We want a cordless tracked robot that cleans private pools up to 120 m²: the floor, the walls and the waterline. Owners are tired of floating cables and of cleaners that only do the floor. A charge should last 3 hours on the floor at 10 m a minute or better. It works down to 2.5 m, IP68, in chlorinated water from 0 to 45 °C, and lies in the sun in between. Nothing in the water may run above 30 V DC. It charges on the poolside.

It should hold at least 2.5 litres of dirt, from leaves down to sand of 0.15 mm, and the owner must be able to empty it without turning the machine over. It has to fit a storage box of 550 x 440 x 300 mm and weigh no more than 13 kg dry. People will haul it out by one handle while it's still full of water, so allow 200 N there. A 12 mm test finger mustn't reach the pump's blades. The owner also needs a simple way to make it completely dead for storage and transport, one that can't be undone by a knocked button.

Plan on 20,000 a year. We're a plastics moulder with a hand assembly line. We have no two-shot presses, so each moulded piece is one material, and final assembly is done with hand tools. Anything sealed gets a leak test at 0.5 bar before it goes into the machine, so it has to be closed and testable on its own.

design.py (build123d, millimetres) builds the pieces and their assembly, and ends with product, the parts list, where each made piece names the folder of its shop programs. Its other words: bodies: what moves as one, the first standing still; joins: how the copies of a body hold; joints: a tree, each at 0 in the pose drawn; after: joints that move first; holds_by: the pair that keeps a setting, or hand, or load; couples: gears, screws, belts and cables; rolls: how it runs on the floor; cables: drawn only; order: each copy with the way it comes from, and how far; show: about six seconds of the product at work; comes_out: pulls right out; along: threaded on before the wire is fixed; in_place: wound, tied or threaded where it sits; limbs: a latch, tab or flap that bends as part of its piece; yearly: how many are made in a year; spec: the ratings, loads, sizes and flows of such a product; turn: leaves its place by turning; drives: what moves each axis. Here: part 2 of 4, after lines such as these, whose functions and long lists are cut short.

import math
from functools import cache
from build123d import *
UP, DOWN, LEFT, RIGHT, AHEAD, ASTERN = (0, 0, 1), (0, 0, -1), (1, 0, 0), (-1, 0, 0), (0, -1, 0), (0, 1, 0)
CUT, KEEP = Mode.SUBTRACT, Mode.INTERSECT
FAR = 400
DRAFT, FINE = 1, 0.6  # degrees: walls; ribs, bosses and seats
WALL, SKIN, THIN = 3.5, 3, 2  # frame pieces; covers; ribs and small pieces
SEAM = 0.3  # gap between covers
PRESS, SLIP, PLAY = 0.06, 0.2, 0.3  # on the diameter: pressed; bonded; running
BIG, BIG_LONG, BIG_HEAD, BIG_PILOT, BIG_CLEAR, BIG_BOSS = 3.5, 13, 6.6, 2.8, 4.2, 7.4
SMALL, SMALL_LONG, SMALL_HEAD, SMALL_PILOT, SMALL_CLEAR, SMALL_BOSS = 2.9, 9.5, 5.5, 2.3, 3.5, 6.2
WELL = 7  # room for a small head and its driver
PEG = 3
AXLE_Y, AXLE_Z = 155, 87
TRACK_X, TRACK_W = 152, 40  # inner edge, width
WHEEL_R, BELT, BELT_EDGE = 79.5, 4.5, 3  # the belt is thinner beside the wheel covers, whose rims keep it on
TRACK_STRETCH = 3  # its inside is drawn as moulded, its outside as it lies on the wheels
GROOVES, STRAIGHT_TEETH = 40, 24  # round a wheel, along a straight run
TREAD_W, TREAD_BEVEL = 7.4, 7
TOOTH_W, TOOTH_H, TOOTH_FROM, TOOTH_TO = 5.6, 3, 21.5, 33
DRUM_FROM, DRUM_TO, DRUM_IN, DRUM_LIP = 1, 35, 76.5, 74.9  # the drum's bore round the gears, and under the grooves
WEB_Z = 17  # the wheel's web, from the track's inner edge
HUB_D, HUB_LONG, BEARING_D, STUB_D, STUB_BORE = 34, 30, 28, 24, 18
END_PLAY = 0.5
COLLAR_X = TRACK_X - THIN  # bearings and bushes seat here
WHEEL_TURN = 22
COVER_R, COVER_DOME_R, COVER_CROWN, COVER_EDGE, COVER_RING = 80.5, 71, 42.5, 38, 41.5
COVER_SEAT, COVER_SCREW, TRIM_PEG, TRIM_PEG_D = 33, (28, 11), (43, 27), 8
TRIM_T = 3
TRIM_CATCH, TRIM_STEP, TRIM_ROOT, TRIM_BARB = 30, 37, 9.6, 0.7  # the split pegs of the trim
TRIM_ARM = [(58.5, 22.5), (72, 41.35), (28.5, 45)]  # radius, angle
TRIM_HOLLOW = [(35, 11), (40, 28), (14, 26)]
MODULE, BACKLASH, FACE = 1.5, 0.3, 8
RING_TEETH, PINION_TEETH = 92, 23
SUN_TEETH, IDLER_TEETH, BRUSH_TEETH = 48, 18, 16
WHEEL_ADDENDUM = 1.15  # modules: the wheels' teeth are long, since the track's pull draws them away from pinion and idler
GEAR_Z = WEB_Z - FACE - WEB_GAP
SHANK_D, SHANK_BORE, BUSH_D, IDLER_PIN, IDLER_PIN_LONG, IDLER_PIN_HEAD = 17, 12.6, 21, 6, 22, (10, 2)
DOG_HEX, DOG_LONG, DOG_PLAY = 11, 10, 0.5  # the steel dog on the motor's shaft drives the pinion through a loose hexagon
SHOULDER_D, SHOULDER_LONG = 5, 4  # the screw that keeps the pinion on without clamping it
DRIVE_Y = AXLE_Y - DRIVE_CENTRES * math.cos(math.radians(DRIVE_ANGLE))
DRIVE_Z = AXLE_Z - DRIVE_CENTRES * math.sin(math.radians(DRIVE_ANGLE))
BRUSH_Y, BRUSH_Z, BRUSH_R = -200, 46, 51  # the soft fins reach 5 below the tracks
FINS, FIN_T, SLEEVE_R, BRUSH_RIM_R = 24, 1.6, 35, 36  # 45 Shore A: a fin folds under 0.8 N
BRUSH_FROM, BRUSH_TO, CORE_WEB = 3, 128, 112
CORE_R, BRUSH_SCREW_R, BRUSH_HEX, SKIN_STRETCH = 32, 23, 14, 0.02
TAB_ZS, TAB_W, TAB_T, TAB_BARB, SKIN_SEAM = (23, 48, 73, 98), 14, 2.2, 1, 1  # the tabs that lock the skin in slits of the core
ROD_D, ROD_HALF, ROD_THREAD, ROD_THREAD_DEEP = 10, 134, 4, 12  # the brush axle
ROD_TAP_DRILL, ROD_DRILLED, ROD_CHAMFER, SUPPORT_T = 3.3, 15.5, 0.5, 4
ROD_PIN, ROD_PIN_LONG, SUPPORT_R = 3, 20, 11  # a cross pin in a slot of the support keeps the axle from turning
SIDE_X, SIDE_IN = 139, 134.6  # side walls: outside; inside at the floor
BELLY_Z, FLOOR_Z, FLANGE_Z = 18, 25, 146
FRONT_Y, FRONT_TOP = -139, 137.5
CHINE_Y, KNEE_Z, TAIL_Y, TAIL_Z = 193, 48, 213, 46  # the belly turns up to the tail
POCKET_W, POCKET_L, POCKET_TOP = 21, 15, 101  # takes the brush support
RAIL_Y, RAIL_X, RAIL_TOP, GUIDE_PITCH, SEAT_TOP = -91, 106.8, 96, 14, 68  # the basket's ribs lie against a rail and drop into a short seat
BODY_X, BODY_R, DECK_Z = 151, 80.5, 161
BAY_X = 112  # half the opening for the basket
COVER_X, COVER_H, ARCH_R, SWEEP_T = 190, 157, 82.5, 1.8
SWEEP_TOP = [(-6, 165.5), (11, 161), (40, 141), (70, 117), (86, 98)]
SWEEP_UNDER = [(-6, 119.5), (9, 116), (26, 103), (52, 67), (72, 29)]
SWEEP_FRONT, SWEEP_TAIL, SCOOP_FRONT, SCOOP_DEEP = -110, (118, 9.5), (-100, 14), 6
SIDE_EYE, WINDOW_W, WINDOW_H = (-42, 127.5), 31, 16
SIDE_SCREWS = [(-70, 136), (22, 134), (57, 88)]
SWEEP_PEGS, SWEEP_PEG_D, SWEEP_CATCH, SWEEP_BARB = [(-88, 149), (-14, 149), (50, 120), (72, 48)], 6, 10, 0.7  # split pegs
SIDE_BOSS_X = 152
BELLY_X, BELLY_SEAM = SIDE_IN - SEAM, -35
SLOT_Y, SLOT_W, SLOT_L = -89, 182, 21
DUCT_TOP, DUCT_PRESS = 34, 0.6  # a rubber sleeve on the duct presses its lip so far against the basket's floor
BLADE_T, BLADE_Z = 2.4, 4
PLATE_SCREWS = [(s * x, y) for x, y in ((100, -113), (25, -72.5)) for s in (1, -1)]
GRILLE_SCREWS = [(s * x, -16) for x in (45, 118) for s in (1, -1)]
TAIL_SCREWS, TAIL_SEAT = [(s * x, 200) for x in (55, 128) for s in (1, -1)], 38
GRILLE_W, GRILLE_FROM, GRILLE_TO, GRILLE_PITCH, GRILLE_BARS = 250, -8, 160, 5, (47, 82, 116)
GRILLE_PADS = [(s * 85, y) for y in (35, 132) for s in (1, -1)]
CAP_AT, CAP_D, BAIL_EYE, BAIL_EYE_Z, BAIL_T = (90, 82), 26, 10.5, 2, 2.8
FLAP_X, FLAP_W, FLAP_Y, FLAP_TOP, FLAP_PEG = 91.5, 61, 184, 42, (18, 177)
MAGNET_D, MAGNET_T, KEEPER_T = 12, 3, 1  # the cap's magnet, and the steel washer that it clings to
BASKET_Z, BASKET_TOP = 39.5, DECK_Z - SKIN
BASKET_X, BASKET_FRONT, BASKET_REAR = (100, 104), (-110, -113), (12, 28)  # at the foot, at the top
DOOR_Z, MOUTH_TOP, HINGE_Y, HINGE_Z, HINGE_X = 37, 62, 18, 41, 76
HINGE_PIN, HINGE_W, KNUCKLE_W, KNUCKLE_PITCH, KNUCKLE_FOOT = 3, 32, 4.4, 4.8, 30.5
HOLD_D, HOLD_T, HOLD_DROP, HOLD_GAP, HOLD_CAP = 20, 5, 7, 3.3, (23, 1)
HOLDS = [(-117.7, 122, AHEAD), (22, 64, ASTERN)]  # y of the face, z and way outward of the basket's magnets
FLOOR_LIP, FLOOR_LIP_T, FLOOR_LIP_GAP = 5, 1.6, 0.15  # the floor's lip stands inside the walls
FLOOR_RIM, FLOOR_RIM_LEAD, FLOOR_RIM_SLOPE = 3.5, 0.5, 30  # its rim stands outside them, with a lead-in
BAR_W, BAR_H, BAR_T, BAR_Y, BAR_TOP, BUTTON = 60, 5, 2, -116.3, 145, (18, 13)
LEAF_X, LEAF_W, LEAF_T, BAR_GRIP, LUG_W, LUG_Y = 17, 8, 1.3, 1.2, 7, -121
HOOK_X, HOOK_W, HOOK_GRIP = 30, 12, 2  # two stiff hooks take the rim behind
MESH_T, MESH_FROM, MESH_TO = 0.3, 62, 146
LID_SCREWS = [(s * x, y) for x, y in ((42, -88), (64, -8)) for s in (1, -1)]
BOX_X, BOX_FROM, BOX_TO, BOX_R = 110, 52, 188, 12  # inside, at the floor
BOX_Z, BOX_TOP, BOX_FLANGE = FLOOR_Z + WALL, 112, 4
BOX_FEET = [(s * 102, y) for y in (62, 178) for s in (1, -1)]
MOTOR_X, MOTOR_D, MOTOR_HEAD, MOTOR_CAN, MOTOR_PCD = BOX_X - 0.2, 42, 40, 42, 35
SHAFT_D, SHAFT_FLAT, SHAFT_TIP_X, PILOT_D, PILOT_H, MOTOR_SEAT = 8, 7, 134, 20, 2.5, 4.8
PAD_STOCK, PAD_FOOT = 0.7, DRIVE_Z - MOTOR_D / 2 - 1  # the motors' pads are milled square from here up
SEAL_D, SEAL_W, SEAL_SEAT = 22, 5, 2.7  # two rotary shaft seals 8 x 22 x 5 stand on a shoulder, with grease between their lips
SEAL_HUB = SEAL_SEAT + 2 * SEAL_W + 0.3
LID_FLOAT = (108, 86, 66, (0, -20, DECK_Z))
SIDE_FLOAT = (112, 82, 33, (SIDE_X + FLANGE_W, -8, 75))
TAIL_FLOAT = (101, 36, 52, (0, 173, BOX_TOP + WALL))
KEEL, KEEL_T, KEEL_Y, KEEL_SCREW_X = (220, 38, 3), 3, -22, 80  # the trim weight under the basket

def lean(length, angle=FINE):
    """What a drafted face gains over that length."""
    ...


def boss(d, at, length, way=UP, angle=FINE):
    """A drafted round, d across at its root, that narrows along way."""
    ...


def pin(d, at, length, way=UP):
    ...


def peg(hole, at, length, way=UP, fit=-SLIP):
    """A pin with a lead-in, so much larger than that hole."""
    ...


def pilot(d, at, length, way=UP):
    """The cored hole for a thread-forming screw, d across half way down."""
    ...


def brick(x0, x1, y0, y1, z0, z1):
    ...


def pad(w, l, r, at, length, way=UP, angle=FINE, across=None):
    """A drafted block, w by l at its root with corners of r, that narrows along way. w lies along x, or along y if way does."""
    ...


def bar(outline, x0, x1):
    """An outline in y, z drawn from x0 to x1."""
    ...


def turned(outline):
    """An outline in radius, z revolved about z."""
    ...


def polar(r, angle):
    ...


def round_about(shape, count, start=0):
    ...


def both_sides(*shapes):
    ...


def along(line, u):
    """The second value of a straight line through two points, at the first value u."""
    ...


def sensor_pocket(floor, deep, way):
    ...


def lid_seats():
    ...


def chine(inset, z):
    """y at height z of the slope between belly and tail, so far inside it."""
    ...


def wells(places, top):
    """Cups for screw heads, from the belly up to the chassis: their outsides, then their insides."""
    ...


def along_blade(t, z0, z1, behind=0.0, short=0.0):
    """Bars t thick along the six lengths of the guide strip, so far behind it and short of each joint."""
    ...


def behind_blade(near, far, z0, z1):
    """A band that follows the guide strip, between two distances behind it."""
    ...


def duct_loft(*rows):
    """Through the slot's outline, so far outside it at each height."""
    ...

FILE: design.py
def make_duct_seal():
    """Stretched over the duct; its lip leans inward, so that the pump's suction round it presses it shut."""
    foot, tip, inside, outside = FLOOR_Z + WALL, DOOR_Z + DUCT_PRESS, THIN - 0.3, THIN + 0.8
    with BuildPart() as seal:
        add(duct_loft((outside, foot), (outside - 0.1, tip - 1.4), (0.8, tip), (0.2, tip)))
        add(duct_loft((inside, foot), (inside - 0.1, tip - 1.8), (0.3, tip - 0.8), (0.3, tip + 1)), mode=CUT)
    return seal.part


def make_guide_strip():
    with BuildPart() as strip:
        add(behind_blade(-1.4, 6, BELLY_Z + WALL, FLOOR_Z))
        add(along_blade(BLADE_T, BELLY_Z + WALL, BLADE_Z, short=1.1))
        add([pin(WELL + 4.6, (x, y, BELLY_Z + WALL), FLOOR_Z) for x, y in PLATE_SCREWS], mode=CUT)
    return strip.part


def belly_section(front, top, half):
    """The belly's wall from y = front over the chine up to z = top."""
    inside = top + (chine(0, 0) - chine(WALL, 0)) * 0.48
    return bar([(front, BELLY_Z), (CHINE_Y, BELLY_Z), (chine(0, top), top), (chine(WALL, inside), inside),
                (chine(WALL, BELLY_Z + WALL), BELLY_Z + WALL), (front, BELLY_Z + WALL)], -half, half)


def flap_outline(gap=0.0):
    return pad(FLAP_W + 2 * gap, chine(0, FLAP_TOP) - FLAP_Y + 2 * gap, 7 + gap, (0, (FLAP_Y + chine(0, FLAP_TOP)) / 2, TAIL_Z + 4), TAIL_Z - 6, DOWN)


def make_belly_grille():
    top, middle = BELLY_Z + WALL, (GRILLE_FROM + GRILLE_TO) / 2
    (cups, rooms), (tail_cups, tail_rooms) = wells(GRILLE_SCREWS, FLOOR_Z), wells(TAIL_SCREWS, TAIL_SEAT)
    with BuildPart() as grille:
        add(belly_section(BELLY_SEAM, TAIL_Z, BELLY_X))
        add(pad(2 * BELLY_X, 2 * FAR, 0, (0, 0, BELLY_Z), TAIL_Z - SEAM - BELLY_Z), mode=KEEP)
        with BuildSketch(Plane.XY.offset(BELLY_Z)):
            with Locations((0, middle)):
                with GridLocations(GRILLE_PITCH, 0, GRILLE_W // GRILLE_PITCH, 1):
                    Rectangle(THIN, FAR)
                RectangleRounded(GRILLE_W, GRILLE_TO - GRILLE_FROM, 20, mode=KEEP)
            with Locations(*((0, y) for y in GRILLE_BARS)):
                Rectangle(FAR, SKIN, mode=CUT)
            with Locations(*GRILLE_PADS):
                Circle(8, mode=CUT)
            with Locations(CAP_AT):
                Circle(CAP_D / 2 + 2.7, mode=CUT)
        extrude(amount=WALL, mode=CUT)
        add([cup - bar([(CHINE_Y, BELLY_Z), (chine(0, TAIL_Z), TAIL_Z), (FAR, 0)], -FAR, FAR) for cup in tail_cups] + cups)
        add([boss(SMALL_BOSS, (x, y, top), FLOOR_Z - top) for x, y in GRILLE_PADS] + [boss(CAP_D + 4.6, (*CAP_AT, top), FLOOR_Z - top)])
        add([boss(PEG, (s * FLAP_X + dx, FLAP_PEG[1], top), FLOOR_Z - top - 0.4) for s in (1, -1) for dx in (FLAP_PEG[0], -FLAP_PEG[0])])
        add(pad(2 * BELLY_X - 0.4, THIN, 0, (0, BELLY_SEAM + 3, top), FLOOR_Z - top))
        add([*rooms, *tail_rooms, boss(CAP_D, (*CAP_AT, BELLY_Z), FLOOR_Z - BELLY_Z),
             *(boss(SKIN, (x, y, FLOOR_Z), FLOOR_Z - BELLY_Z, DOWN) for x, y in GRILLE_PADS)], mode=CUT)
        add([flap_outline(SEAM).moved(Pos(s * FLAP_X, 0, 0)) for s in (1, -1)], mode=CUT)
    return grille.part


def make_drain_flap():
    """Its free end is square to its face, so that it swings out past the grille's rim."""
    top, slope = BELLY_Z + WALL, Vector(0, 1, chine(0, 0) - chine(0, 1)).normalized()
    plug = belly_section(FLAP_Y - 1, TAIL_Z + 6, FLAP_W) & flap_outline()
    face = max(plug.faces(), key=lambda face: face.normal_at().dot(slope))
    with BuildPart() as flap:
        add(plug)
        add(Solid.extrude(face.moved(Pos(slope)), slope * -3 * WALL) + brick(-FAR, FAR, 0, CHINE_Y + 5, 0, FAR), mode=KEEP)
        add(pad(FLAP_W - 14, 15, 2, (0, FLAP_Y - 4.5, top), FLOOR_Z - top, angle=0))  # the tongue is gripped between grille and chassis
        add([pin(PEG + 0.2, (s * FLAP_PEG[0], FLAP_PEG[1], top), FLOOR_Z) for s in (1, -1)], mode=CUT)
    return flap.part


def make_magnetic_cap():
    """Round its axis, with z = 0 at the belly's face."""
    high = FLOOR_Z - BELLY_Z
    with BuildPart() as cap:
        add(boss(CAP_D - PLAY + 2 * lean(2), (0, 0, -2), high + 2))
        with BuildSketch(Plane.XZ, mode=Mode.PRIVATE) as bail:
            with Locations((0, 6)):
                Circle(19)
            with Locations((0, BAIL_EYE_Z)):
                Circle(BAIL_EYE, mode=CUT)
            with Locations((0, -2)):
                Rectangle(40, 40, align=(Align.CENTER, Align.MIN), mode=CUT)
        add(extrude(bail.sketch, BAIL_T, both=True, mode=Mode.PRIVATE) & pad(40, BAIL_T, 0, (0, 0, -2), 12, DOWN))
        add(boss(CAP_D - 2 * THIN, (0, 0, high), high, DOWN) - boss(MAGNET_D + 3.8, (0, 0, 0), high), mode=CUT)
        add([pin(MAGNET_D + SLIP, (0, 0, high - MAGNET_T), MAGNET_T), boss(MAGNET_D - 2, (0, 0, high), high, DOWN)], mode=CUT)
    return cap.part


# ---------------------------------------------------------------- side covers


def side_outline(x):
    with BuildSketch(Plane.YZ.offset(x)) as outline:
        with Locations(((SWEEP_TAIL[0] + SWEEP_FRONT) / 2, AXLE_Z)):
            RectangleRounded(SWEEP_TAIL[0] - SWEEP_FRONT, COVER_H, 3)
        with Locations((-AXLE_Y, AXLE_Z), (AXLE_Y, AXLE_Z)):
            Circle(ARCH_R, mode=CUT)
    return outline.sketch


def scoop(inset=0.0):
    """The hollow of the side cover under the sweep, or what lies so far behind its face."""
    face = COVER_X - inset + 0.3
    with BuildPart() as hollow:
        for y, deep, crease in ((-AXLE_Y + 25, 1, SCOOP_FRONT[1] - 1), (AXLE_Y - 50, SCOOP_DEEP + 1, SWEEP_UNDER[-1][1] + 3)):
            with BuildSketch(Plane.XZ.offset(-y)):
                with BuildLine():
                    top, foot = SWEEP_UNDER[0][1], AXLE_Z - COVER_H / 2 + 1
                    ThreePointArc((face, top), (face - deep * 0.8, (top + crease) / 2), (face - deep, crease))
                    Polyline((face - deep, crease), (face, foot), (COVER_X + 5, foot), (COVER_X + 5, top), (face, top))
                make_face()
        loft()
        with BuildSketch(Plane.YZ.offset(COVER_X - 20)):
            with BuildLine():
                under = Spline(*[(y + inset, z + inset) for y, z in SWEEP_UNDER], tangents=((1, 0), (0.35, -1)))
                Polyline(under @ 1, (SWEEP_TAIL[0] + inset, AXLE_Z - COVER_H / 2), (-FAR, 0), (-FAR, (under @ 0).Y), under @ 0)
            make_face()
        extrude(amount=30, mode=KEEP)
    return hollow.solid()


def side_wells():
    return [boss(BIG_HEAD + 2.4, (COVER_X, y, z), COVER_X - SIDE_BOSS_X - SKIN, RIGHT) for y, z in SIDE_SCREWS]


def sweep_holes():
    return [boss(SWEEP_PEG_D + 2 * lean(SWEEP_CATCH), (COVER_X, y, z), SWEEP_CATCH, RIGHT) for y, z in SWEEP_PEGS]


def sweep_peg():
    """A split peg along z; the backs of its barbs slope, so that the sweep can be prised off the screws behind it."""
    r, barb, tip = (SWEEP_PEG_D - SLIP) / 2, SWEEP_PEG_D / 2 + SWEEP_BARB, SWEEP_CATCH + WALL
    with BuildPart() as split:
        add(turned([(0, 0), (r, 0), (r, SWEEP_CATCH), (barb, SWEEP_CATCH + 0.4), (barb, SWEEP_CATCH + 1.2), (r - 0.3, tip), (0, tip)]))
        add(brick(-FAR, FAR, -THIN, THIN, 0, FAR), mode=KEEP)
        add(brick(1.3 - r, r - 1.3, -FAR, FAR, 0, FAR), mode=CUT)
    return split.part


@cache
def make_left_side_cover():
    back, skirt = COVER_X - SKIN, WHEEL_R - TRACK_STRETCH - TOOTH_H - 1.6
    with BuildPart() as cover:
        extrude(side_outline(COVER_X), -SKIN)
        add(extrude(side_outline(COVER_X), -20, mode=Mode.PRIVATE) & scoop(SKIN))
        add([pad(2 * (AXLE_Y - 60), THIN + 0.2, 0, (COVER_X - 1, 0, AXLE_Z + s * skirt), COVER_X - 1 - SIDE_BOSS_X, RIGHT) for s in (1, -1)])  # rails that back the track
        add([boss(BIG_HEAD + 6.8, (back, y, z), back - SIDE_BOSS_X, RIGHT) for y, z in SIDE_SCREWS])
        add([boss(SWEEP_PEG_D + 3.4, (back, y, z), SWEEP_CATCH - SKIN, RIGHT) for y, z in SWEEP_PEGS])
        add([scoop(), *side_wells(), *sweep_holes(), *(pin(BIG_CLEAR, (0, y, z), FAR, LEFT) for y, z in SIDE_SCREWS)], mode=CUT)
        add(pad(WINDOW_W - 1.4, WINDOW_H - 0.8, 2.6, (back - 3, *SIDE_EYE), 10, LEFT, 0), mode=CUT)
    return cover.part


def make_right_side_cover():
    return mirror(make_left_side_cover(), Plane.YZ)


@cache
def make_left_sweep():
    pegs = [sweep_peg().moved(Location(Plane((COVER_X, y, z), x_dir=ASTERN, z_dir=RIGHT))) for y, z in SWEEP_PEGS]
    with BuildPart() as sweep:
        with BuildSketch(Plane.YZ.offset(COVER_X)):
            with BuildLine():
                top = Spline(*SWEEP_TOP, tangents=((1, 0), (0.6, -1)))
                under = Spline(*SWEEP_UNDER, tangents=((1, 0), (0.35, -1)))
                Polyline(top @ 1, (AXLE_Y, AXLE_Z), (AXLE_Y, AXLE_Z - COVER_H / 2), (SWEEP_TAIL[0], AXLE_Z - COVER_H / 2), under @ 1)
                Polyline(under @ 0, (-AXLE_Y, SWEEP_UNDER[0][1]), (-AXLE_Y, SWEEP_TOP[0][1]), top @ 0)
            make_face()
            with Locations((SIDE_EYE[0], SIDE_EYE[1] - 2)):
                RectangleRounded(WINDOW_W + 1, WINDOW_H + 5, 3, mode=CUT)
        extrude(amount=SWEEP_T)
        extrude(side_outline(COVER_X), SWEEP_T, mode=KEEP)
        add(pegs)
    return sweep.part


def make_right_sweep():
    return mirror(make_left_sweep(), Plane.YZ)


def make_side_window():
    """With z = 0 on the side cover's face; the sensor is potted in from behind."""
    with BuildPart() as window:
        add(pad(WINDOW_W, WINDOW_H, 2.6, (0, 0, 0), SWEEP_T - 0.3))
        add(pad(WINDOW_W - 1.5, WINDOW_H - 0.9, 2.6, (0, 0, 0), 9, DOWN))
        add(sensor_pocket((0, 0, 0), 9, UP), mode=CUT)
    return window.part


# ---------------------------------------------------------------- tracks, wheels and gears: z = 0 at the track's inner edge


def gear(teeth, z, addendum=1.0, inner=False, more=0.0):
    """The outline of involute teeth at height z, one on the x axis, so much larger all round; if inner, of the gaps of a ring gear."""
    r, pressure = MODULE * teeth / 2, math.radians(20)
    base, root, tip = r * math.cos(pressure), r - MODULE * (addendum if inner else 1.25) + more, r + MODULE * (1.25 if inner else addendum) + more
    start, thick = max(base, root), math.pi * MODULE / 2 + (BACKLASH if inner else -BACKLASH) / 2 + 2 * more / math.cos(pressure)

    def flank(radius, side, k):
        roll = math.acos(min(base / radius, 1))
        half = thick / (2 * r) + math.tan(pressure) - pressure - math.tan(roll) + roll
        return Vector(*polar(radius, k * 360 / teeth + side * math.degrees(half)), z)

    edges = []
    for k in range(teeth):
        edges += [Edge.make_three_point_arc(*(flank(radius, s, k) for radius in (start, (start + tip) / 2, tip))) for s in (1, -1)]
        edges += [Edge.make_line(flank(root, s, k), flank(start, s, k)) for s in (1, -1) if start > root]
        edges += [Edge.make_line(flank(tip, -1, k), flank(tip, 1, k)), Edge.make_line(flank(root, 1, k), flank(root, -1, k + 1))]
    return Face(Wire(edges))


def round_track(r):
    """A place for each tooth, at r from the axles, with x pointing out of the loop. They are evenly spaced along the middle of the belt."""
    middle, count = WHEEL_R + (BELT - TRACK_STRETCH) / 2, GROOVES // 2 + STRAIGHT_TEETH
    arc = math.pi * middle
    pitch, half = (arc + 2 * AXLE_Y) / count, []
    for k in range(count):
        run = arc / 2 + (k - GROOVES // 4 + 1) * pitch
        half.append(Pos(AXLE_Y - max(run - arc, 0), 0) * Rot(0, 0, math.degrees(min(run, arc) / middle) - 90) * Pos(r, 0))
    return half + [Rot(0, 0, 180) * place for place in half]


def make_track():
    back = WHEEL_R + BELT
    with BuildPart() as treads:
        with BuildSketch():
            SlotCenterToCenter(2 * AXLE_Y, 2 * AXLE_Z)
        extrude(amount=TRACK_W)
        chamfer(treads.edges().group_by(Axis.Z)[-1], TREAD_BEVEL, AXLE_Z - back - 0.5, reference=None)
    with BuildPart() as track:
        with BuildSketch():
            SlotCenterToCenter(2 * AXLE_Y, 2 * back)
            with Locations(*round_track(back)):
                Rectangle(2 * BELT - 1, TREAD_W)
            SlotCenterToCenter(2 * AXLE_Y, 2 * (WHEEL_R - TRACK_STRETCH), mode=CUT)
        extrude(amount=TRACK_W)
        with BuildSketch(Plane.XY.offset(DRUM_TO)):
            SlotCenterToCenter(2 * AXLE_Y, 2 * (back - BELT_EDGE))
        extrude(amount=TRACK_W, mode=CUT)
        add(treads.part, mode=KEEP)
        with BuildSketch(Plane.XY.offset(TOOTH_FROM)):  # teeth toward the outer edge
            with Locations(*round_track(WHEEL_R - TRACK_STRETCH - TOOTH_H / 2 + 0.5)):
                Trapezoid(TOOTH_W + 1.6, TOOTH_H + 1, 70, rotation=90)
        extrude(amount=TOOTH_TO - TOOTH_FROM)
    return track.part


@cache
def wheel():
    """Drum, web, hub and ribs, which all four wheels share."""
    face, inboard, outboard = WEB_Z + WALL, WEB_Z - DRUM_FROM, DRUM_TO - WEB_Z - WALL
    with BuildPart() as part:
        add(turned([(BEARING_D / 2, 0), (HUB_D / 2 - 0.2, 0), (HUB_D / 2, WEB_Z), (DRUM_IN, WEB_Z),
                    (DRUM_IN + lean(inboard), DRUM_FROM), (WHEEL_R - lean(inboard + WALL), DRUM_FROM),
                    (WHEEL_R, face), (WHEEL_R - lean(outboard), DRUM_TO), (DRUM_LIP + lean(outboard), DRUM_TO),
                    (DRUM_LIP, face), (HUB_D / 2, face), (HUB_D / 2 - 0.1, HUB_LONG),
                    (BEARING_D / 2 - lean(HUB_LONG), HUB_LONG)]))
        with BuildSketch(Plane.XY.offset(DRUM_TO)):
            with PolarLocations(WHEEL_R + 1.8 - TOOTH_H, GROOVES, -WHEEL_TURN):
                Trapezoid(TOOTH_W + 3.6, 4, 70, rotation=90)
        extrude(amount=TOOTH_FROM - 0.5 - DRUM_TO, taper=FINE, mode=CUT)
        add(round_about(pad(DRUM_LIP - HUB_D / 2 - 3.2, THIN + 0.2, 0, ((DRUM_LIP + HUB_D / 2 + 4.8) / 2, 0, face), 10), 9, 1.5))
        add(round_about(pad(8, SKIN, 0, (HUB_D / 2 + 3, 0, WEB_Z), WEB_Z, DOWN), 3))  # these ribs brace the hub and take the gates, clear of the bearing
        add(round_about(boss(SMALL_BOSS + 0.6, (*COVER_SCREW, face), COVER_SEAT - face), 3))
        add(round_about(pilot(SMALL_PILOT, (*COVER_SCREW, COVER_SEAT), COVER_SEAT - face, DOWN), 3), mode=CUT)
    return part.solid()


def make_drive_wheel():
    with BuildPart() as ring_gear:
        add(boss(MODULE * RING_TEETH + 8.6, (0, 0, WEB_Z), WEB_Z - GEAR_Z, DOWN))
        add(Solid.make_loft([gear(RING_TEETH, z, WHEEL_ADDENDUM, inner=True, more=lean(WEB_Z - z)).outer_wire() for z in (WEB_Z, GEAR_Z)], ruled=True), mode=CUT)
    with BuildPart() as drive_wheel:
        add([wheel(), ring_gear.part])
    return drive_wheel.part


def make_front_wheel():
    with BuildPart() as sun:
        add(Solid.make_loft([gear(SUN_TEETH, z, WHEEL_ADDENDUM, more=-lean(WEB_Z - z)).outer_wire() for z in (WEB_Z, GEAR_Z)], ruled=True))
        add(boss(MODULE * SUN_TEETH - 8.4, (0, 0, GEAR_Z), WEB_Z - GEAR_Z), mode=CUT)
    with BuildPart() as front_wheel:
        add([wheel(), sun.part])
    return front_wheel.part

def make_wheel_bearing():
    """A flanged plain bearing; its two lugs stand either side of a rib of the chassis."""
    top, r = HUB_LONG + END_PLAY - PLAY, (BEARING_D - PLAY) / 2
    with BuildPart() as bearing:
        add(turned([(STUB_D / 2 + 0.1, -THIN), (HUB_D / 2 + 1, -THIN), (HUB_D / 2 + 1, -0.2), (r, -0.2),
                    (r - lean(top), top), (STUB_D / 2 + 0.1 - lean(top + THIN), top)]))
        add([pad(THIN, 4, 0, (s * 2.4, STUB_D / 2 + 3.5, -THIN), WALL, DOWN) for s in (1, -1)])
    return bearing.part


def make_end_cap():
    """Reaches into the stub axle, down to its screw boss, and keeps the wheel on; two keys stop it turning."""
    top, r = HUB_LONG + END_PLAY, STUB_BORE / 2 - 0.7
    with BuildPart() as cap:
        add(turned([(BIG_CLEAR / 2, 0), (r - lean(top), 0), (r, top), (HUB_D / 2 + 1, top), (HUB_D / 2 + 1, top + SKIN),
                    (r - THIN, top + SKIN), (r - THIN - lean(top), SKIN), (BIG_CLEAR / 2, SKIN)]))
        add([pad(6, THIN + 0.5, 0, (s * 7, 0, 0), THIN) for s in (1, -1)], mode=CUT)
    return cap.part


def dome(rise=0.0):
    """All that lies under the wheel cover's dome, raised so far."""
    with BuildPart() as under:
        with BuildSketch(Plane.XZ):
            with BuildLine():
                top = TangentArc((0, COVER_CROWN + rise), (2 * COVER_DOME_R, COVER_CROWN + rise - 4 * (COVER_CROWN - COVER_EDGE)), tangent=(1, 0))
                Polyline(top @ 1, (2 * COVER_DOME_R, 0), (0, 0), top @ 0)
            make_face()
        revolve(axis=Axis.Z)
    return under.solid()


def trim_holes():
    root = boss(TRIM_ROOT + SLIP, (*TRIM_PEG, COVER_CROWN - 1), COVER_CROWN - 1 - TRIM_STEP + SEAM, DOWN)
    return round_about(root + boss(TRIM_PEG_D + 2 * lean(TRIM_STEP - TRIM_CATCH), (*TRIM_PEG, TRIM_STEP), TRIM_STEP - TRIM_CATCH, DOWN), 3)


def make_wheel_cover():
    edge, lip, middle = DRUM_TO + SEAM, DRUM_LIP - 0.3, (COVER_DOME_R + COVER_R) / 2
    with BuildPart() as cover:
        add(pin(2 * COVER_DOME_R + 1, (0, 0, COVER_SEAT), 20) & dome())
        add(dome(-SKIN), mode=CUT)
        with BuildSketch(Plane.XZ):  # raised ring, and the spigot that centres it in the wheel
            with BuildLine():
                ThreePointArc((COVER_DOME_R, COVER_EDGE - 0.1), (middle, COVER_RING - 1), (COVER_R, COVER_EDGE))
                Polyline((COVER_R, COVER_EDGE), (COVER_R + 0.1, edge), (lip + 0.1, edge), (lip, edge - THIN), (lip - 1.5, edge - THIN), (lip - 1.7, COVER_EDGE - 1.4),
                         (COVER_DOME_R + 0.8, COVER_EDGE - 1.5), (COVER_DOME_R, edge), (COVER_DOME_R, COVER_EDGE - 0.1))
            make_face()
        revolve(axis=Axis.Z)
        add(round_about(boss(WELL + 4, (*COVER_SCREW, COVER_CROWN - THIN), COVER_CROWN - THIN - COVER_SEAT, DOWN), 3)
            + round_about(boss(TRIM_ROOT + 3.4, (*TRIM_PEG, COVER_EDGE + 1), COVER_EDGE + 1 - TRIM_CATCH, DOWN), 3))
        add(round_about(boss(WELL + 0.4, (*COVER_SCREW, COVER_CROWN), COVER_CROWN - COVER_SEAT - SKIN, DOWN), 3), mode=CUT)
        add(round_about(pin(SMALL_CLEAR, (*COVER_SCREW, 0), FAR), 3) + trim_holes(), mode=CUT)
    return cover.part


def trim_pegs():
    return [polar(math.hypot(*TRIM_PEG), math.degrees(math.atan2(*TRIM_PEG[::-1])) + 120 * k) for k in range(3)]


def snap_peg():
    """A split peg whose two barbs catch under a boss of the wheel cover; their backs slope, so that the trim can be prised off."""
    root, tip, r, barb = COVER_CROWN - 1, TRIM_CATCH - 4.5, (TRIM_PEG_D - SLIP) / 2, TRIM_PEG_D / 2 + TRIM_BARB
    with BuildPart() as split:
        add([boss(TRIM_ROOT, (0, 0, root), root - TRIM_STEP, DOWN), pin(2 * r, (0, 0, TRIM_CATCH - 1), TRIM_STEP - TRIM_CATCH + 2)])
        add(turned([(0, TRIM_CATCH), (r, TRIM_CATCH), (barb, TRIM_CATCH - 0.45), (barb, TRIM_CATCH - 2), (r - 0.4, tip), (0, tip)]) & brick(-FAR,
                FAR, -3, 3, 0, FAR))
        add(pad(4.8, 2 * TRIM_ROOT, 0, (0, 0, tip), TRIM_STEP + 3 - tip), mode=CUT)
    return split.solid()


def make_wheel_trim():
    def star(arm, z):
        return Face(Wire.make_polygon([(*polar(r, a + k * 120), z) for k in range(3) for r, a in arm]))

    with BuildPart() as trim:
        extrude(star(TRIM_ARM, COVER_EDGE - 0.5), 9, dir=UP, taper=12)
        add(dome(TRIM_T), mode=KEEP)
        add(extrude(star(TRIM_HOLLOW, COVER_CROWN + TRIM_T + 0.5), 3.5, dir=DOWN, taper=20, mode=Mode.PRIVATE) - dome(TRIM_T - 1), mode=CUT)
        add(dome(), mode=CUT)
        add([snap_peg().moved(Pos(*place)) for place in trim_pegs()])
    return trim.part


def shank(to, floor):
    """A gear's hollow shank from the gear in to z = to, and its bore, which ends at z = floor."""
    top = GEAR_Z + FACE
    return boss(SHANK_D + 2 * lean(GEAR_Z), (0, 0, GEAR_Z), GEAR_Z - to, DOWN), boss(SHANK_BORE + 2 * lean(top - floor), (0, 0, top), top - floor, DOWN)


def flatted(z, length, more=0.0, angle=0.0):
    """The end of a motor's shaft, 8 mm with a flat, from z up; or the hole for it, so much larger."""
    with BuildPart() as end:
        with BuildSketch(Plane.XY.offset(z)):
            Circle(SHAFT_D / 2 + more)
            with Locations((SHAFT_FLAT - SHAFT_D / 2 + more, 0)):
                Rectangle(SHAFT_D, SHAFT_D, align=(Align.MIN, Align.CENTER), mode=CUT)
        extrude(amount=length, taper=angle)
    return end.solid()


def make_drive_dog():
    """Slides onto the motor's shaft, and takes the torque from its flat."""
    with BuildPart() as dog:
        with BuildSketch():
            RegularPolygon(DOG_HEX / 2, 6, major_radius=False, rotation=30)
        extrude(amount=DOG_LONG)
        add(flatted(0, DOG_LONG, 0.025), mode=CUT)
    return dog.part


def make_drive_pinion():
    """Runs in its own bush and floats on the dog, so that neither the teeth nor a box that is out of line load the motor's shaft."""
    floor = SHAFT_TIP_X - TRACK_X + SLIP
    outside, bore = shank(floor - DOG_LONG - 2 * SLIP, floor + WALL)
    socket = hexagon(DOG_HEX + DOG_PLAY + 2 * lean(DOG_LONG + 1), DOG_LONG + 1 - floor, DOG_LONG + 1).mirror(Plane.XY).rotate(Axis.Z, 30)
    with BuildPart() as pinion:
        extrude(gear(PINION_TEETH, GEAR_Z), FACE, dir=UP)
        add(boss(MODULE * PINION_TEETH - 8.4, (0, 0, GEAR_Z + FACE), FACE - SKIN, DOWN), mode=CUT)
        add(outside)
        add([bore, socket, pin(SHOULDER_D + 1, (0, 0, floor), WALL)], mode=CUT)
    return pinion.part


def make_idler():
    with BuildPart() as idler:
        extrude(gear(IDLER_TEETH, GEAR_Z), FACE, dir=UP)
        hub = boss(IDLER_PIN + 5, (0, 0, GEAR_Z), FACE - IDLER_PIN_HEAD[1] - PLAY)
        add(boss(MODULE * IDLER_TEETH - 8, (0, 0, GEAR_Z + FACE), FACE - SKIN, DOWN) - hub, mode=CUT)
        add(pin(IDLER_PIN + PLAY, (0, 0, GEAR_Z), FACE), mode=CUT)
    return idler.part


def hexagon(flats, z, length):
    """Narrows downward from z."""
    with BuildPart() as part:
        with BuildSketch(Plane.XY.offset(z)):
            RegularPolygon(flats / 2, 6, major_radius=False)
        extrude(amount=-length, taper=FINE)
    return part.solid()


def make_brush_gear():
    shoulder = BRUSH_TO + WALL - TRACK_X
    outside, bore = shank(shoulder, ROD_HALF - END_PLAY - TRACK_X)
    with BuildPart() as brush_gear:
        extrude(gear(BRUSH_TEETH, GEAR_Z), FACE, dir=UP)
        add([outside, hexagon(BRUSH_HEX, shoulder, 12)])
        add([bore, boss(ROD_D + PLAY + 2 * lean(12), (0, 0, shoulder - 12), 16)], mode=CUT)
    return brush_gear.part


def make_gear_bush():
    """Pressed into the chassis; its sleeve reaches to the gear, which keeps it in."""
    long, r, top = COLLAR_X - SIDE_X + 2, (SHANK_D + PLAY) / 2, GEAR_Z - END_PLAY
    with BuildPart() as bush:
        add(turned([(r - lean(long + THIN), -THIN - long), ((BUSH_D + PRESS) / 2 - lean(long) - 0.3, -THIN - long),
                    ((BUSH_D + PRESS) / 2 - lean(long - 1), 1 - THIN - long),
                    ((BUSH_D + PRESS) / 2, -THIN), (BUSH_D / 2 + THIN, -THIN), (BUSH_D / 2 + THIN, 0),
                    (BUSH_D / 2, 0), (BUSH_D / 2 - lean(top), top), (r + lean(top), top)]))
    return bush.part


# ---------------------------------------------------------------- brush: z = 0 in the middle of the robot


@cache
def core_outside(r=CORE_R):
    """The brush core's tapered tube with three keys for the skin."""
    foot = BRUSH_FROM + SKIN
    with BuildPart() as tube:
        add(boss(2 * r, (0, 0, foot), BRUSH_TO - foot))
        with BuildSketch(Plane.XY.offset(foot)):
            with PolarLocations(r - 0.8, 3, 60):
                Rectangle(4.4, 4.4)
        extrude(amount=BRUSH_TO - foot - 20, taper=FINE)
    return tube.solid()


def core_bore(z):
    return 2 * (CORE_R - SKIN - lean(z - BRUSH_FROM))


def tab_slits():
    """Through the core's wall; each takes a tab of both of the skin's edges."""
    return [pad(2 * TAB_T + SKIN_SEAM + 0.4, TAB_W + 1, 1, (FAR / 8, 0, z), FAR / 8 - CORE_R + 3 * SKIN, RIGHT, FINE) for z in TAB_ZS]


def make_brush_core():
    face = CORE_WEB + SKIN
    with BuildPart() as core:
        add([core_outside(), boss(2 * BRUSH_RIM_R, (0, 0, BRUSH_FROM), SKIN)])
        add([boss(core_bore(BRUSH_FROM), (0, 0, BRUSH_FROM), CORE_WEB - BRUSH_FROM), boss(core_bore(CORE_WEB), (0, 0, BRUSH_TO), BRUSH_TO - face, DOWN)], mode=CUT)
        add(round_about(boss(SMALL_BOSS, (BRUSH_SCREW_R, 0, face), BRUSH_TO - SKIN - face), 4))
        add(round_about(pilot(SMALL_PILOT, (BRUSH_SCREW_R, 0, BRUSH_TO - SKIN), BRUSH_TO - SKIN - face, DOWN), 4)
            + round_about(pin(12, (17, 0, CORE_WEB), SKIN), 4, 45), mode=CUT)  # screws; the core floods and drains
        add([pin(ROD_D + 2, (0, 0, CORE_WEB), SKIN), *tab_slits()], mode=CUT)
    return core.part


def skin_tab(z):
    """On one edge of the skin: a grip for the fingers outside, a barb behind the core's wall."""
    wall, near, far = core_bore(z + TAB_W / 2) / 2 - 0.3, SKIN_SEAM / 2, SKIN_SEAM / 2 + TAB_T
    with BuildPart() as tab:
        with BuildSketch(Plane.XY.offset(z - TAB_W / 2)):
            Polygon((SLEEVE_R + 2.5, near), (SLEEVE_R + 2.5, far), (wall, far), (wall, far + TAB_BARB), (wall - 0.8, far + TAB_BARB),
                    (wall - SKIN, near + 1), (wall - SKIN, near), align=None)
        extrude(amount=TAB_W)
    return tab.solid()


def make_brush_skin():
    """Wrapped round the core and locked by its tabs, without tools."""
    foot, tabs = BRUSH_FROM + SKIN, [skin_tab(z) for z in TAB_ZS]
    with BuildPart() as skin:
        with BuildSketch(Plane.XZ.offset(-FIN_T / 2), mode=Mode.PRIVATE) as blade:
            with Locations(((SLEEVE_R - 1 + BRUSH_R) / 2, (foot + BRUSH_TO) / 2)):
                Rectangle(BRUSH_R - SLEEVE_R + 1, BRUSH_TO - foot)
            fillet(blade.vertices().group_by(Axis.X)[-1], 3)
        add([pin(2 * SLEEVE_R, (0, 0, foot), BRUSH_TO - foot), *round_about(extrude(blade.sketch, FIN_T, mode=Mode.PRIVATE), FINS, 180 / FINS)])
        add([core_outside(CORE_R * (1 - SKIN_STRETCH)), brick(0, FAR, -SKIN_SEAM / 2, SKIN_SEAM / 2, 0, FAR)], mode=CUT)
        add(tabs + [tab.mirror(Plane.XZ) for tab in tabs])
    return skin.part


def make_brush_cap():
    top, at = BRUSH_TO + SKIN, (BRUSH_SCREW_R, 0)
    with BuildPart() as cap:
        add([boss(2 * BRUSH_RIM_R, (0, 0, BRUSH_TO), SKIN), boss(BRUSH_HEX + 6.4, (0, 0, BRUSH_TO), 9, DOWN)])
        add(round_about(boss(WELL + 2.6, (*at, BRUSH_TO), SKIN, DOWN), 4))
        add(round_about(boss(WELL - 0.6, (*at, top), SKIN, DOWN), 4) + round_about(pin(SMALL_CLEAR, (*at, 0), top), 4), mode=CUT)
        add(hexagon(BRUSH_HEX + PLAY, BRUSH_TO + WALL, 13), mode=CUT)
    return cap.part


def make_brush_bush():
    """Pressed into the inner end of a core; it turns on the axle."""
    r, hub, long = (core_bore(BRUSH_FROM) + PRESS) / 2, (ROD_D + PLAY) / 2, 9
    with BuildPart() as bush:
        add(turned([(hub, BRUSH_FROM), (r, BRUSH_FROM), (r - lean(long), BRUSH_FROM + long), (r - THIN, BRUSH_FROM + long), (r - THIN - 0.2, BRUSH_FROM + THIN),
                    (hub + 2.4, BRUSH_FROM + THIN), (hub + 2.2, BRUSH_FROM + long), (hub + lean(long), BRUSH_FROM + long)]))
        add(round_about(pin(10, (18, 0, 0), long), 4), mode=CUT)
    return bush.part


def make_brush_axle():
    """Slides through support and brushes; a washer at each end keeps it in, and the brush gears on."""
    with BuildPart() as axle:
        Cylinder(ROD_D / 2, 2 * ROD_HALF)
        chamfer(axle.edges().filter_by(GeomType.CIRCLE), ROD_CHAMFER)
        r, drill = ROD_THREAD / 2, ROD_TAP_DRILL / 2
        hole = turned([(0, ROD_HALF), (r + 0.3, ROD_HALF), (r, ROD_HALF - 0.3), (r, ROD_HALF - ROD_THREAD_DEEP), (drill, ROD_HALF - ROD_THREAD_DEEP),
                       (drill, ROD_HALF - ROD_DRILLED + 1), (0, ROD_HALF - ROD_DRILLED)])
        add([hole, hole.mirror(Plane.XY), pin(ROD_PIN, (-ROD_D, 0, 0), 2 * ROD_D, LEFT)], mode=CUT)
    return axle.part


def make_brush_support():
    """In the robot's frame: a blade between the brush halves whose cross-shaped root is shut in the chassis' pocket."""
    root, top = FRONT_Y + SKIN + 0.6, BRUSH_Z + 15
    with BuildPart() as support:
        with BuildSketch(Plane.YZ):
            with Locations((BRUSH_Y, BRUSH_Z)):
                Circle(SUPPORT_R)
            Polygon((BRUSH_Y, BRUSH_Z - SUPPORT_R), (FRONT_Y - 3, FLOOR_Z), (root + POCKET_L - 1.2, FLOOR_Z),
                    (root + POCKET_L - 1.2, top), (FRONT_Y - 3, top), (BRUSH_Y, BRUSH_Z + SUPPORT_R), align=None)
            with Locations((BRUSH_Y, BRUSH_Z)):
                Rectangle(2 * SUPPORT_R, ROD_PIN + PLAY, align=(Align.MAX, Align.CENTER), mode=CUT)
        extrude(amount=SUPPORT_T / 2, both=True)
        add([pad(WALL, top - FLOOR_Z, 0, (0, root + WALL / 2, (top + FLOOR_Z) / 2), POCKET_W / 2 - 0.6, way) for way in (LEFT, RIGHT)])
        add(pin(ROD_D + SLIP, (-FAR, BRUSH_Y, BRUSH_Z), 2 * FAR, LEFT), mode=CUT)
    return support.part


# ---------------------------------------------------------------- filter


def basket_at(z):
    """Half width, front and rear of the basket's outside at that height."""
    return [along(zip((BASKET_Z, BASKET_TOP), size), z) for size in (BASKET_X, BASKET_FRONT, BASKET_REAR)]


def basket_shape(inset, z0=BASKET_Z, z1=BASKET_TOP):
    with BuildPart() as shape:
        for z in (z0, z1):
            half, front, rear = basket_at(z)
            with BuildSketch(Plane((0, (front + rear) / 2, z))):
                RectangleRounded(2 * (half - inset), rear - front - 2 * inset, 5 - inset)
        loft(ruled=True)
    return shape.solid()


def side_pane(margin=0.0):
    """y, z round a side window."""
    low, high, front = MESH_FROM - margin, MESH_TO + margin, -46 - margin
    return [(front, low), (basket_at(low)[2] - 11 + margin, low), (basket_at(high)[2] - 11 + margin, high), (front, high)]


def basket_windows():
    """The two sides, then the rear's three."""
    rear = [pad(56, MESH_TO - low, 3, (x, BASKET_REAR[0] - 4, (low + MESH_TO) / 2), 60, ASTERN, 0) for x, low in ((-61, MESH_FROM), (0, 79), (61, MESH_FROM))]
    return both_sides(bar(side_pane(), BASKET_X[0] - 6, FAR)) + rear


LATCH_Z = 55  # top of the catch for the floor's latch
RIM_Z, LUG_Z, LUG_X = BASKET_TOP - SKIN, BAR_TOP + 0.2, BAR_W / 2 + 0.6  # undersides of rim and lugs; inside of the lugs' posts


def latch_lug():
    """The left one: a post, and a lip whose ramp pushes the bar aside as it comes down."""
    wall, lip = BASKET_FRONT[1], BAR_Y - BAR_T + BAR_GRIP
    return [pad(THIN + 0.4, 9, 0, (LUG_X + 1.1, wall + 1, LUG_Z + 0.3), wall + 1 - LUG_Y, AHEAD),
            bar([(lip, LUG_Z), (lip - 0.1, LUG_Z + 0.8), (lip - THIN, LUG_Z + 4.6), (LUG_Y, LUG_Z + 4.6), (LUG_Y, LUG_Z)], LUG_X - LUG_W, LUG_X + 1),
            bar([(wall + 1, LUG_Z), (wall - 0.4, LUG_Z), (wall - 0.2, BASKET_TOP), (wall + 1, BASKET_TOP)], LUG_X - LUG_W, LUG_X + 1)]


def knuckles(*places):
    """From and to, along x, of these of the left hinge's seven knuckles, counted from the middle one."""
    return [(HINGE_X + k * KNUCKLE_PITCH - KNUCKLE_W / 2, HINGE_X + k * KNUCKLE_PITCH + KNUCKLE_W / 2) for k in places]


def hinge_lug(x0, x1, foot):
    with BuildPart() as lug:
        with BuildSketch(Plane.YZ.offset(x0)):
            with Locations((HINGE_Y, HINGE_Z)):
                Circle(HINGE_Z - DOOR_Z)
            Polygon(*foot, align=None)
        extrude(amount=x1 - x0)
    return lug.solid()


def drilled(blank, d):
    with BuildPart() as part:
        add(blank)
        add(pin(d, (-FAR, HINGE_Y, HINGE_Z), 2 * FAR, LEFT), mode=CUT)
    return part.part


def make_basket():
    return drilled(basket_blank(), HINGE_PIN - 0.1)


def basket_blank():
    rear = BASKET_REAR[0]
    with BuildPart() as basket:
        add([basket_shape(0), basket_shape(-WALL, RIM_Z)])
        add(both_sides(*(pad(SKIN, BASKET_TOP - 1 - MESH_FROM, 0, (BASKET_X[0] - 1, RAIL_Y + s * GUIDE_PITCH / 2, (BASKET_TOP - 1 + MESH_FROM) / 2),
                             RAIL_X - PLAY - BASKET_X[0] + 1, LEFT) for s in (1, -1))))  # guide ribs
        for (y, z, way), wall in zip(HOLDS, (basket_at(HOLDS[0][1])[1], basket_at(HOLDS[1][1])[2])):  # each magnet is sealed in by a cap
            face, out = Vector(0, y, z), abs(y - wall) + 1.6
            add(boss(HOLD_D + 4.4, face - Vector(way) * out, out, way))
            add(boss(HOLD_D + SLIP + 2 * lean(HOLD_T), face, HOLD_T, -Vector(way)), mode=CUT)
        ribs = [(x, 1.6, HOLDS[0][1] + 9, BAR_TOP - BAR_H, 3.4) for x in (-7, 7)]
        ribs += [(s * x, THIN, z, BASKET_TOP - 1, out) for x, z, out in ((92, MESH_FROM, 5), (LUG_X + 1.1, BAR_TOP, 6), (76, BAR_TOP, 6)) for s in (1, -1)]
        add([pad(w, z1 - z0, 0, (x, BASKET_FRONT[0] + 0.5, (z0 + z1) / 2), out + 0.5, AHEAD) for x, w, z0, z1, out in ribs])  # on the front wall
        add(brick(-LUG_X, LUG_X, -FAR, BASKET_FRONT[1] - 0.2, RIM_Z - 1, FAR), mode=CUT)  # the thumb latch passes the rim here
        add(both_sides(*latch_lug()))
        add(bar([(BASKET_FRONT[0] + 1, LATCH_Z), (BASKET_FRONT[0] - 4, LATCH_Z), (BASKET_FRONT[0] - 4, LATCH_Z - 0.8), (BASKET_FRONT[0] + 1, LATCH_Z - 5)], -4, 4))
        foot = [(rear - 1, BASKET_Z + 0.5), (HINGE_Y, BASKET_Z + 0.5), (HINGE_Y, HINGE_Z + 4), (rear - 1, HINGE_Z + 7)]
        add(both_sides(*(hinge_lug(*knuckle, foot) for knuckle in knuckles(-3, -1, 1, 3))))
        add([basket_shape(THIN), *basket_windows()], mode=CUT)
    return basket.part


def mouth(inset, top):
    return pad(SLOT_W + 2 * inset, SLOT_L + 2 * inset, 5 + inset, (0, SLOT_Y, DOOR_Z), top - DOOR_Z)


FLAP_POSTS, FLAP_HOLE = [(x, SLOT_Y + SLOT_L / 2 + 9) for x in (-70, 0, 70)], 3
LATCH_W, LATCH_T, LATCH_OPEN = 18, 2.2, 11
LATCH_Y, HEEL = BASKET_FRONT[0] - 2, (HINGE_Y + 7, HINGE_Z + 3.5)


def latch_window(long):
    return brick(-4.5, 4.5, LATCH_Y - long, LATCH_Y + 0.1, LATCH_Z - 6, LATCH_Z + 0.1)


def floor_tray():
    """The floor's plate and rim. The pump's pressure bears the walls against the rim, which is open at the latch and the hinges."""
    front, rear, out = BASKET_FRONT[0], BASKET_REAR[0], FLOOR_LIP_GAP + FLOOR_LIP_T
    top, lead = BASKET_Z + FLOOR_RIM, FLOOR_LIP_GAP + FLOOR_RIM_LEAD
    half, ahead, behind = basket_at(top)
    with BuildPart() as tray:
        add(pad(2 * (BASKET_X[0] + out), rear - front + 2 * out, 5 + out, (0, (front + rear) / 2, DOOR_Z), top - DOOR_Z))
        add(basket_shape(-FLOOR_LIP_GAP, BASKET_Z - 0.1), mode=CUT)
        add(pad(2 * (half + lead), behind - ahead + 2 * lead, 5 + lead, (0, (ahead + behind) / 2, top), THIN, DOWN, FLOOR_RIM_SLOPE), mode=CUT)  # lead-in
        add([pad(w + 2 * THIN, 2 * out, 0, (x, y, top), top - DOOR_Z, DOWN)
             for w, x, y in ((LATCH_W, 0, front - out), (HINGE_W, HINGE_X, rear + out), (HINGE_W, -HINGE_X, rear + out))], mode=CUT)
    return tray.solid()


def make_basket_floor():
    return drilled(basket_floor_blank(), HINGE_PIN + PLAY)


def basket_floor_blank():
    front, rear = BASKET_FRONT[0], BASKET_REAR[0]
    with BuildPart() as floor:
        add(floor_tray())
        w, l, r = (size - k * (THIN + FLOOR_LIP_GAP) for size, k in ((2 * BASKET_X[0], 2), (rear - front, 2), (5, 1)))
        top = BASKET_Z + FLOOR_LIP  # the lip shuts the seam against sand, also when the floor sags on its latch
        add(pad(w, l, r, (0, (front + rear) / 2, BASKET_Z - 1), FLOOR_LIP + 1)
            - pad(w - 2 * FLOOR_LIP_T, l - 2 * FLOOR_LIP_T, r - FLOOR_LIP_T, (0, (front + rear) / 2, top), FLOOR_LIP + 1, DOWN))
        add([mouth(THIN, MOUTH_TOP), *(boss(4.6, (x, y, DOOR_Z), MOUTH_TOP - DOOR_Z) for x, y in FLAP_POSTS),
             *(peg(FLAP_HOLE, (x, y, MOUTH_TOP), 4.5, fit=0) for x, y in FLAP_POSTS)])
        add([pad(THIN, rear - SLOT_Y - 30, 0, (x, (rear + SLOT_Y) / 2 + 9, DOOR_Z), 7)
             for x in [s * x for x in (35, *(sum(knuckle) / 2 for knuckle in knuckles(-2, 0, 2))) for s in (1, -1)]])
        for knuckle in knuckles(-2, 0, 2):  # each with a heel that stops the floor open, and a rib under it
            add(both_sides(hinge_lug(*knuckle, [(rear - 4, DOOR_Z), (HINGE_Y, DOOR_Z), (HINGE_Y, BASKET_Z - 0.1), (rear - 4, BASKET_Z - 0.1)])))
            add(both_sides(bar([(HINGE_Y, DOOR_Z), (HINGE_Y + 4, DOOR_Z), HEEL, (HEEL[0] - 1.2, HEEL[1] + 1), (HINGE_Y, HINGE_Z + 3)], *knuckle)))
            rib = [(-40, DOOR_Z), (-22, DOOR_Z - 2.6), (1, DOOR_Z - SKIN), (6, KNUCKLE_FOOT), (HINGE_Y + 1, KNUCKLE_FOOT), (HINGE_Y + 4, DOOR_Z)]
            add(both_sides(bar(rib, 0, FAR) & pad(KNUCKLE_W, FAR, 0, (sum(knuckle) / 2, 0, DOOR_Z), 8, DOWN)))
        add([brick(-LATCH_W / 2, LATCH_W / 2, LATCH_Y - LATCH_T, front + 1, DOOR_Z, BASKET_Z - 0.1),
             pad(LATCH_W, LATCH_T, 0, (0, LATCH_Y - LATCH_T / 2, DOOR_Z), LATCH_Z + 7 - DOOR_Z)])  # latch
        add([mouth(0, MOUTH_TOP), latch_window(3)], mode=CUT)
    return floor.part


INLET_FLAP, INLET_FLAP_T = (SLOT_W + 6, SLOT_L + 18, 5), 1.5  # the pump's suction lifts its front edge; it falls shut on the dirt
INLET_FLAP_Y, RETAINER = SLOT_Y + 6, (SLOT_W - 20, 9, 3)


def make_inlet_flap():
    with BuildPart() as flap:
        with BuildSketch():
            RectangleRounded(*INLET_FLAP)
            with Locations(*((x, y - INLET_FLAP_Y) for x, y in FLAP_POSTS)):
                Circle(FLAP_HOLE / 2, mode=CUT)
        extrude(amount=INLET_FLAP_T)
    return flap.part


def make_flap_retainer():
    with BuildPart() as retainer:
        with BuildSketch():
            RectangleRounded(*RETAINER)
            with Locations(*((x, 0) for x, _ in FLAP_POSTS)):
                Circle(FLAP_HOLE / 2, mode=CUT)
        extrude(amount=THIN)
    return retainer.part


def make_magnet_seal():
    with BuildPart() as cap:
        Cylinder(HOLD_CAP[0] / 2, HOLD_CAP[1], align=(Align.CENTER, Align.CENTER, Align.MIN))
    return cap.part


def mesh_planes():
    """The inner faces of the basket's left, right and rear walls: z into the basket, or out of it on the left."""
    (half, _, rear), (half_top, _, rear_top) = basket_at(0), basket_at(1)
    return [Plane((half - THIN - MESH_T, 0, 0), x_dir=ASTERN, z_dir=(1, 0, half - half_top)),
            Plane((THIN - half, 0, 0), x_dir=ASTERN, z_dir=(1, 0, half_top - half)),
            Plane((0, rear - THIN, 0), x_dir=LEFT, z_dir=(0, -1, rear_top - rear))]


def make_side_mesh():
    with BuildPart() as mesh:
        with BuildSketch():
            Polygon(*side_pane(4), align=None)
        extrude(amount=MESH_T)
    return mesh.part


def rear_pane():
    return [(-93, MESH_FROM - 4), (93, MESH_FROM - 4), (93, MESH_TO + 6), (-93, MESH_TO + 6)]


def make_rear_mesh():
    with BuildPart() as mesh:
        with BuildSketch():
            Polygon(*rear_pane(), align=None)
        extrude(amount=MESH_T)
    return mesh.part


def hook_windows():
    rim = BASKET_REAR[1] + WALL
    return [pad(HOOK_W + 1, HOOK_GRIP + 1.6, 0, (s * HOOK_X, rim - HOOK_GRIP / 2 - 0.3, DECK_Z), DECK_Z - RIM_Z + 0.1, DOWN) for s in (1, -1)]


def behind_bar():
    return bar([(BAR_Y + lean(z - BAR_TOP) + back, z) for back, z in ((0, 0), (FAR, 0), (FAR, FAR), (0, FAR))], -FAR, FAR)


def thumb_latch():
    """Pressed toward the basket, the bar leaves the lugs; the basket then tips down in front and slips off its hooks."""
    middle, back = BAR_TOP - BAR_H / 2, BAR_Y + 1
    with BuildPart() as latch:
        add([pad(BAR_W, BAR_H, 1, (0, back, middle), BAR_T + 1, AHEAD),
             *both_sides(brick(LEAF_X - LEAF_W / 2, LEAF_X + LEAF_W / 2, back, BAR_Y - LEAF_T, middle, BASKET_TOP + 1))])
        with BuildSketch(Plane((0, back, middle), x_dir=LEFT, z_dir=AHEAD)):
            Ellipse(BUTTON[0] / 2, BUTTON[1] / 2)
        extrude(amount=BAR_T + 2.2)
        add([pad(BUTTON[0] - 3 - 1.2 * abs(dz), 1.1, 0, (0, BAR_Y, middle + dz), BAR_T + 1.8, AHEAD) for dz in (-3.3, -1.1, 1.1, 3.3)])  # grip ribs
        add(behind_bar(), mode=CUT)
    return latch.solid()


def make_filter_bracket():
    rim = BASKET_REAR[1] + WALL
    front, rear = BASKET_FRONT[1] - WALL - 3, rim + 3
    hook = [(0.4, BASKET_TOP + 1), (0.4, RIM_Z - 0.1), (-HOOK_GRIP, RIM_Z - 0.1), (0.5 - HOOK_GRIP, RIM_Z - 2.6), (2.6, RIM_Z - 2.6), (2.8, BASKET_TOP + 1)]
    with BuildPart() as bracket:
        add(pad(2 * BAY_X - 4, rear - front, 4, (0, (front + rear) / 2, BASKET_TOP), SKIN - 0.2))
        hollow = pad(2 * BASKET_X[1] - 9, BASKET_REAR[1] - BASKET_FRONT[1] - 9.4, 1, (0, (front + rear) / 2 - 0.2, BASKET_TOP - 4), 4)
        add(basket_shape(THIN + 0.4, BASKET_TOP - 4).cut(hollow, brick(-FAR, FAR, rim - 11, FAR, 0, FAR)))  # spigot, open behind
        add([boss(WELL + 6.4, (x, y, BASKET_TOP), z - BASKET_TOP) for x, y, z in lid_seats()] + [thumb_latch()])
        add(both_sides(bar([(rim + d, z) for d, z in hook], HOOK_X - HOOK_W / 2, HOOK_X + HOOK_W / 2),
                       pad(38, 1.8, 0, (56, front + 1.6, BASKET_TOP), 9, DOWN)))  # hooks; aprons over the rim in front
        add([boss(WELL + 2, (x, y, BASKET_TOP), z - SKIN - BASKET_TOP) for x, y, z in lid_seats()]
            + [pin(SMALL_CLEAR, (x, y, 0), FAR) for x, y in LID_SCREWS] + hook_windows(), mode=CUT)
    return bracket.part


def foam_block(w, l, h, _):
    with BuildPart() as block:
        add(pad(w, l, 10, (0, 0, 0), h, angle=2))
        fillet(block.edges().group_by(Axis.Z)[-1], 3)
    return block.part


def make_lid_float():
    return foam_block(*LID_FLOAT)


def make_side_float():
    return foam_block(*SIDE_FLOAT)


def make_tail_float():
    return foam_block(*TAIL_FLOAT)


def keel_holes():
    """Diameter and place: two for its screws, and two that locate it on bosses of the chassis."""
    return [(SMALL_CLEAR + 0.3, (s * KEEL_SCREW_X, 0)) for s in (1, -1)] + [(SMALL_BOSS + 0.6, (x, y - KEEL_Y)) for x, y in GRILLE_SCREWS[:2]]


def make_trim_weight():
    with BuildPart() as weight:
        with BuildSketch():
            RectangleRounded(*KEEL)
            for d, place in keel_holes():
                with Locations(place):
                    Circle(d / 2, mode=CUT)
        extrude(amount=KEEL_T)
    return weight.part


# ---------------------------------------------------------------- motor box and pump


def box_ring(out, z0, z1, angle=FINE):
    """The box's plan, so far outside its inner foot, from z0 to z1 and narrowing that way."""
    return pad(2 * (BOX_X + out), BOX_TO - BOX_FROM + 2 * out, BOX_R + out, (0, (BOX_FROM + BOX_TO) / 2, z0), abs(z1 - z0), UP if z1 > z0 else DOWN, angle)


BOX_FLARE, BOX_RIM, CORD_OUT = lean(BOX_TOP - BOX_Z - WALL, DRAFT), 15.3, 4.8


def motor_screws():
    return [polar(MOTOR_PCD / 2, 45 + 90 * k) for k in range(4)]


def seal_bore(face, way):
    """Centres a motor's pilot, and takes two shaft seals, DIN 3760, against a shoulder, with a lead-in."""
    pilot_r, r = PILOT_D / 2, SEAL_D / 2
    return turned([(0, -1), (pilot_r, -1), (pilot_r, SEAL_SEAT), (r, SEAL_SEAT), (r, SEAL_HUB - 0.8), (r + 0.3, SEAL_HUB),
                   (0, SEAL_HUB)]).moved(Location(Plane(face, z_dir=way)))

def motor_mount():
    """For the left gearmotor: a pad inside the box; the seal's hub and the screw seats outside."""
    floor = BOX_Z + WALL
    with BuildPart() as mount:
        add(pad(SKIN, MOTOR_D + 4, 0, (MOTOR_X - PAD_STOCK + SKIN / 2, DRIVE_Y, floor), 1 + DRIVE_Z + MOTOR_D / 2 - floor))
        add([boss(SEAL_D + 5.6, (BOX_X + 1, DRIVE_Y, DRIVE_Z), MOTOR_X + SEAL_HUB - BOX_X - 1, LEFT),
             *(boss(7, (BOX_X + 1, DRIVE_Y + y, DRIVE_Z + z), MOTOR_X + MOTOR_SEAT - BOX_X - 1, LEFT) for y, z in motor_screws())])
    return mount.solid()


def box_foot_pilots():
    return [pilot(BIG_PILOT, (x, y, BOX_Z), BIG_LONG - 2) for x, y in BOX_FEET]


def make_motor_box():
    with BuildPart() as box:
        add(motor_box_blank())
        add(both_sides(brick(MOTOR_X - 2, MOTOR_X, DRIVE_Y - MOTOR_D / 2 - 3, DRIVE_Y + MOTOR_D / 2 + 3, PAD_FOOT, BOX_TOP)), mode=CUT)
    return box.part
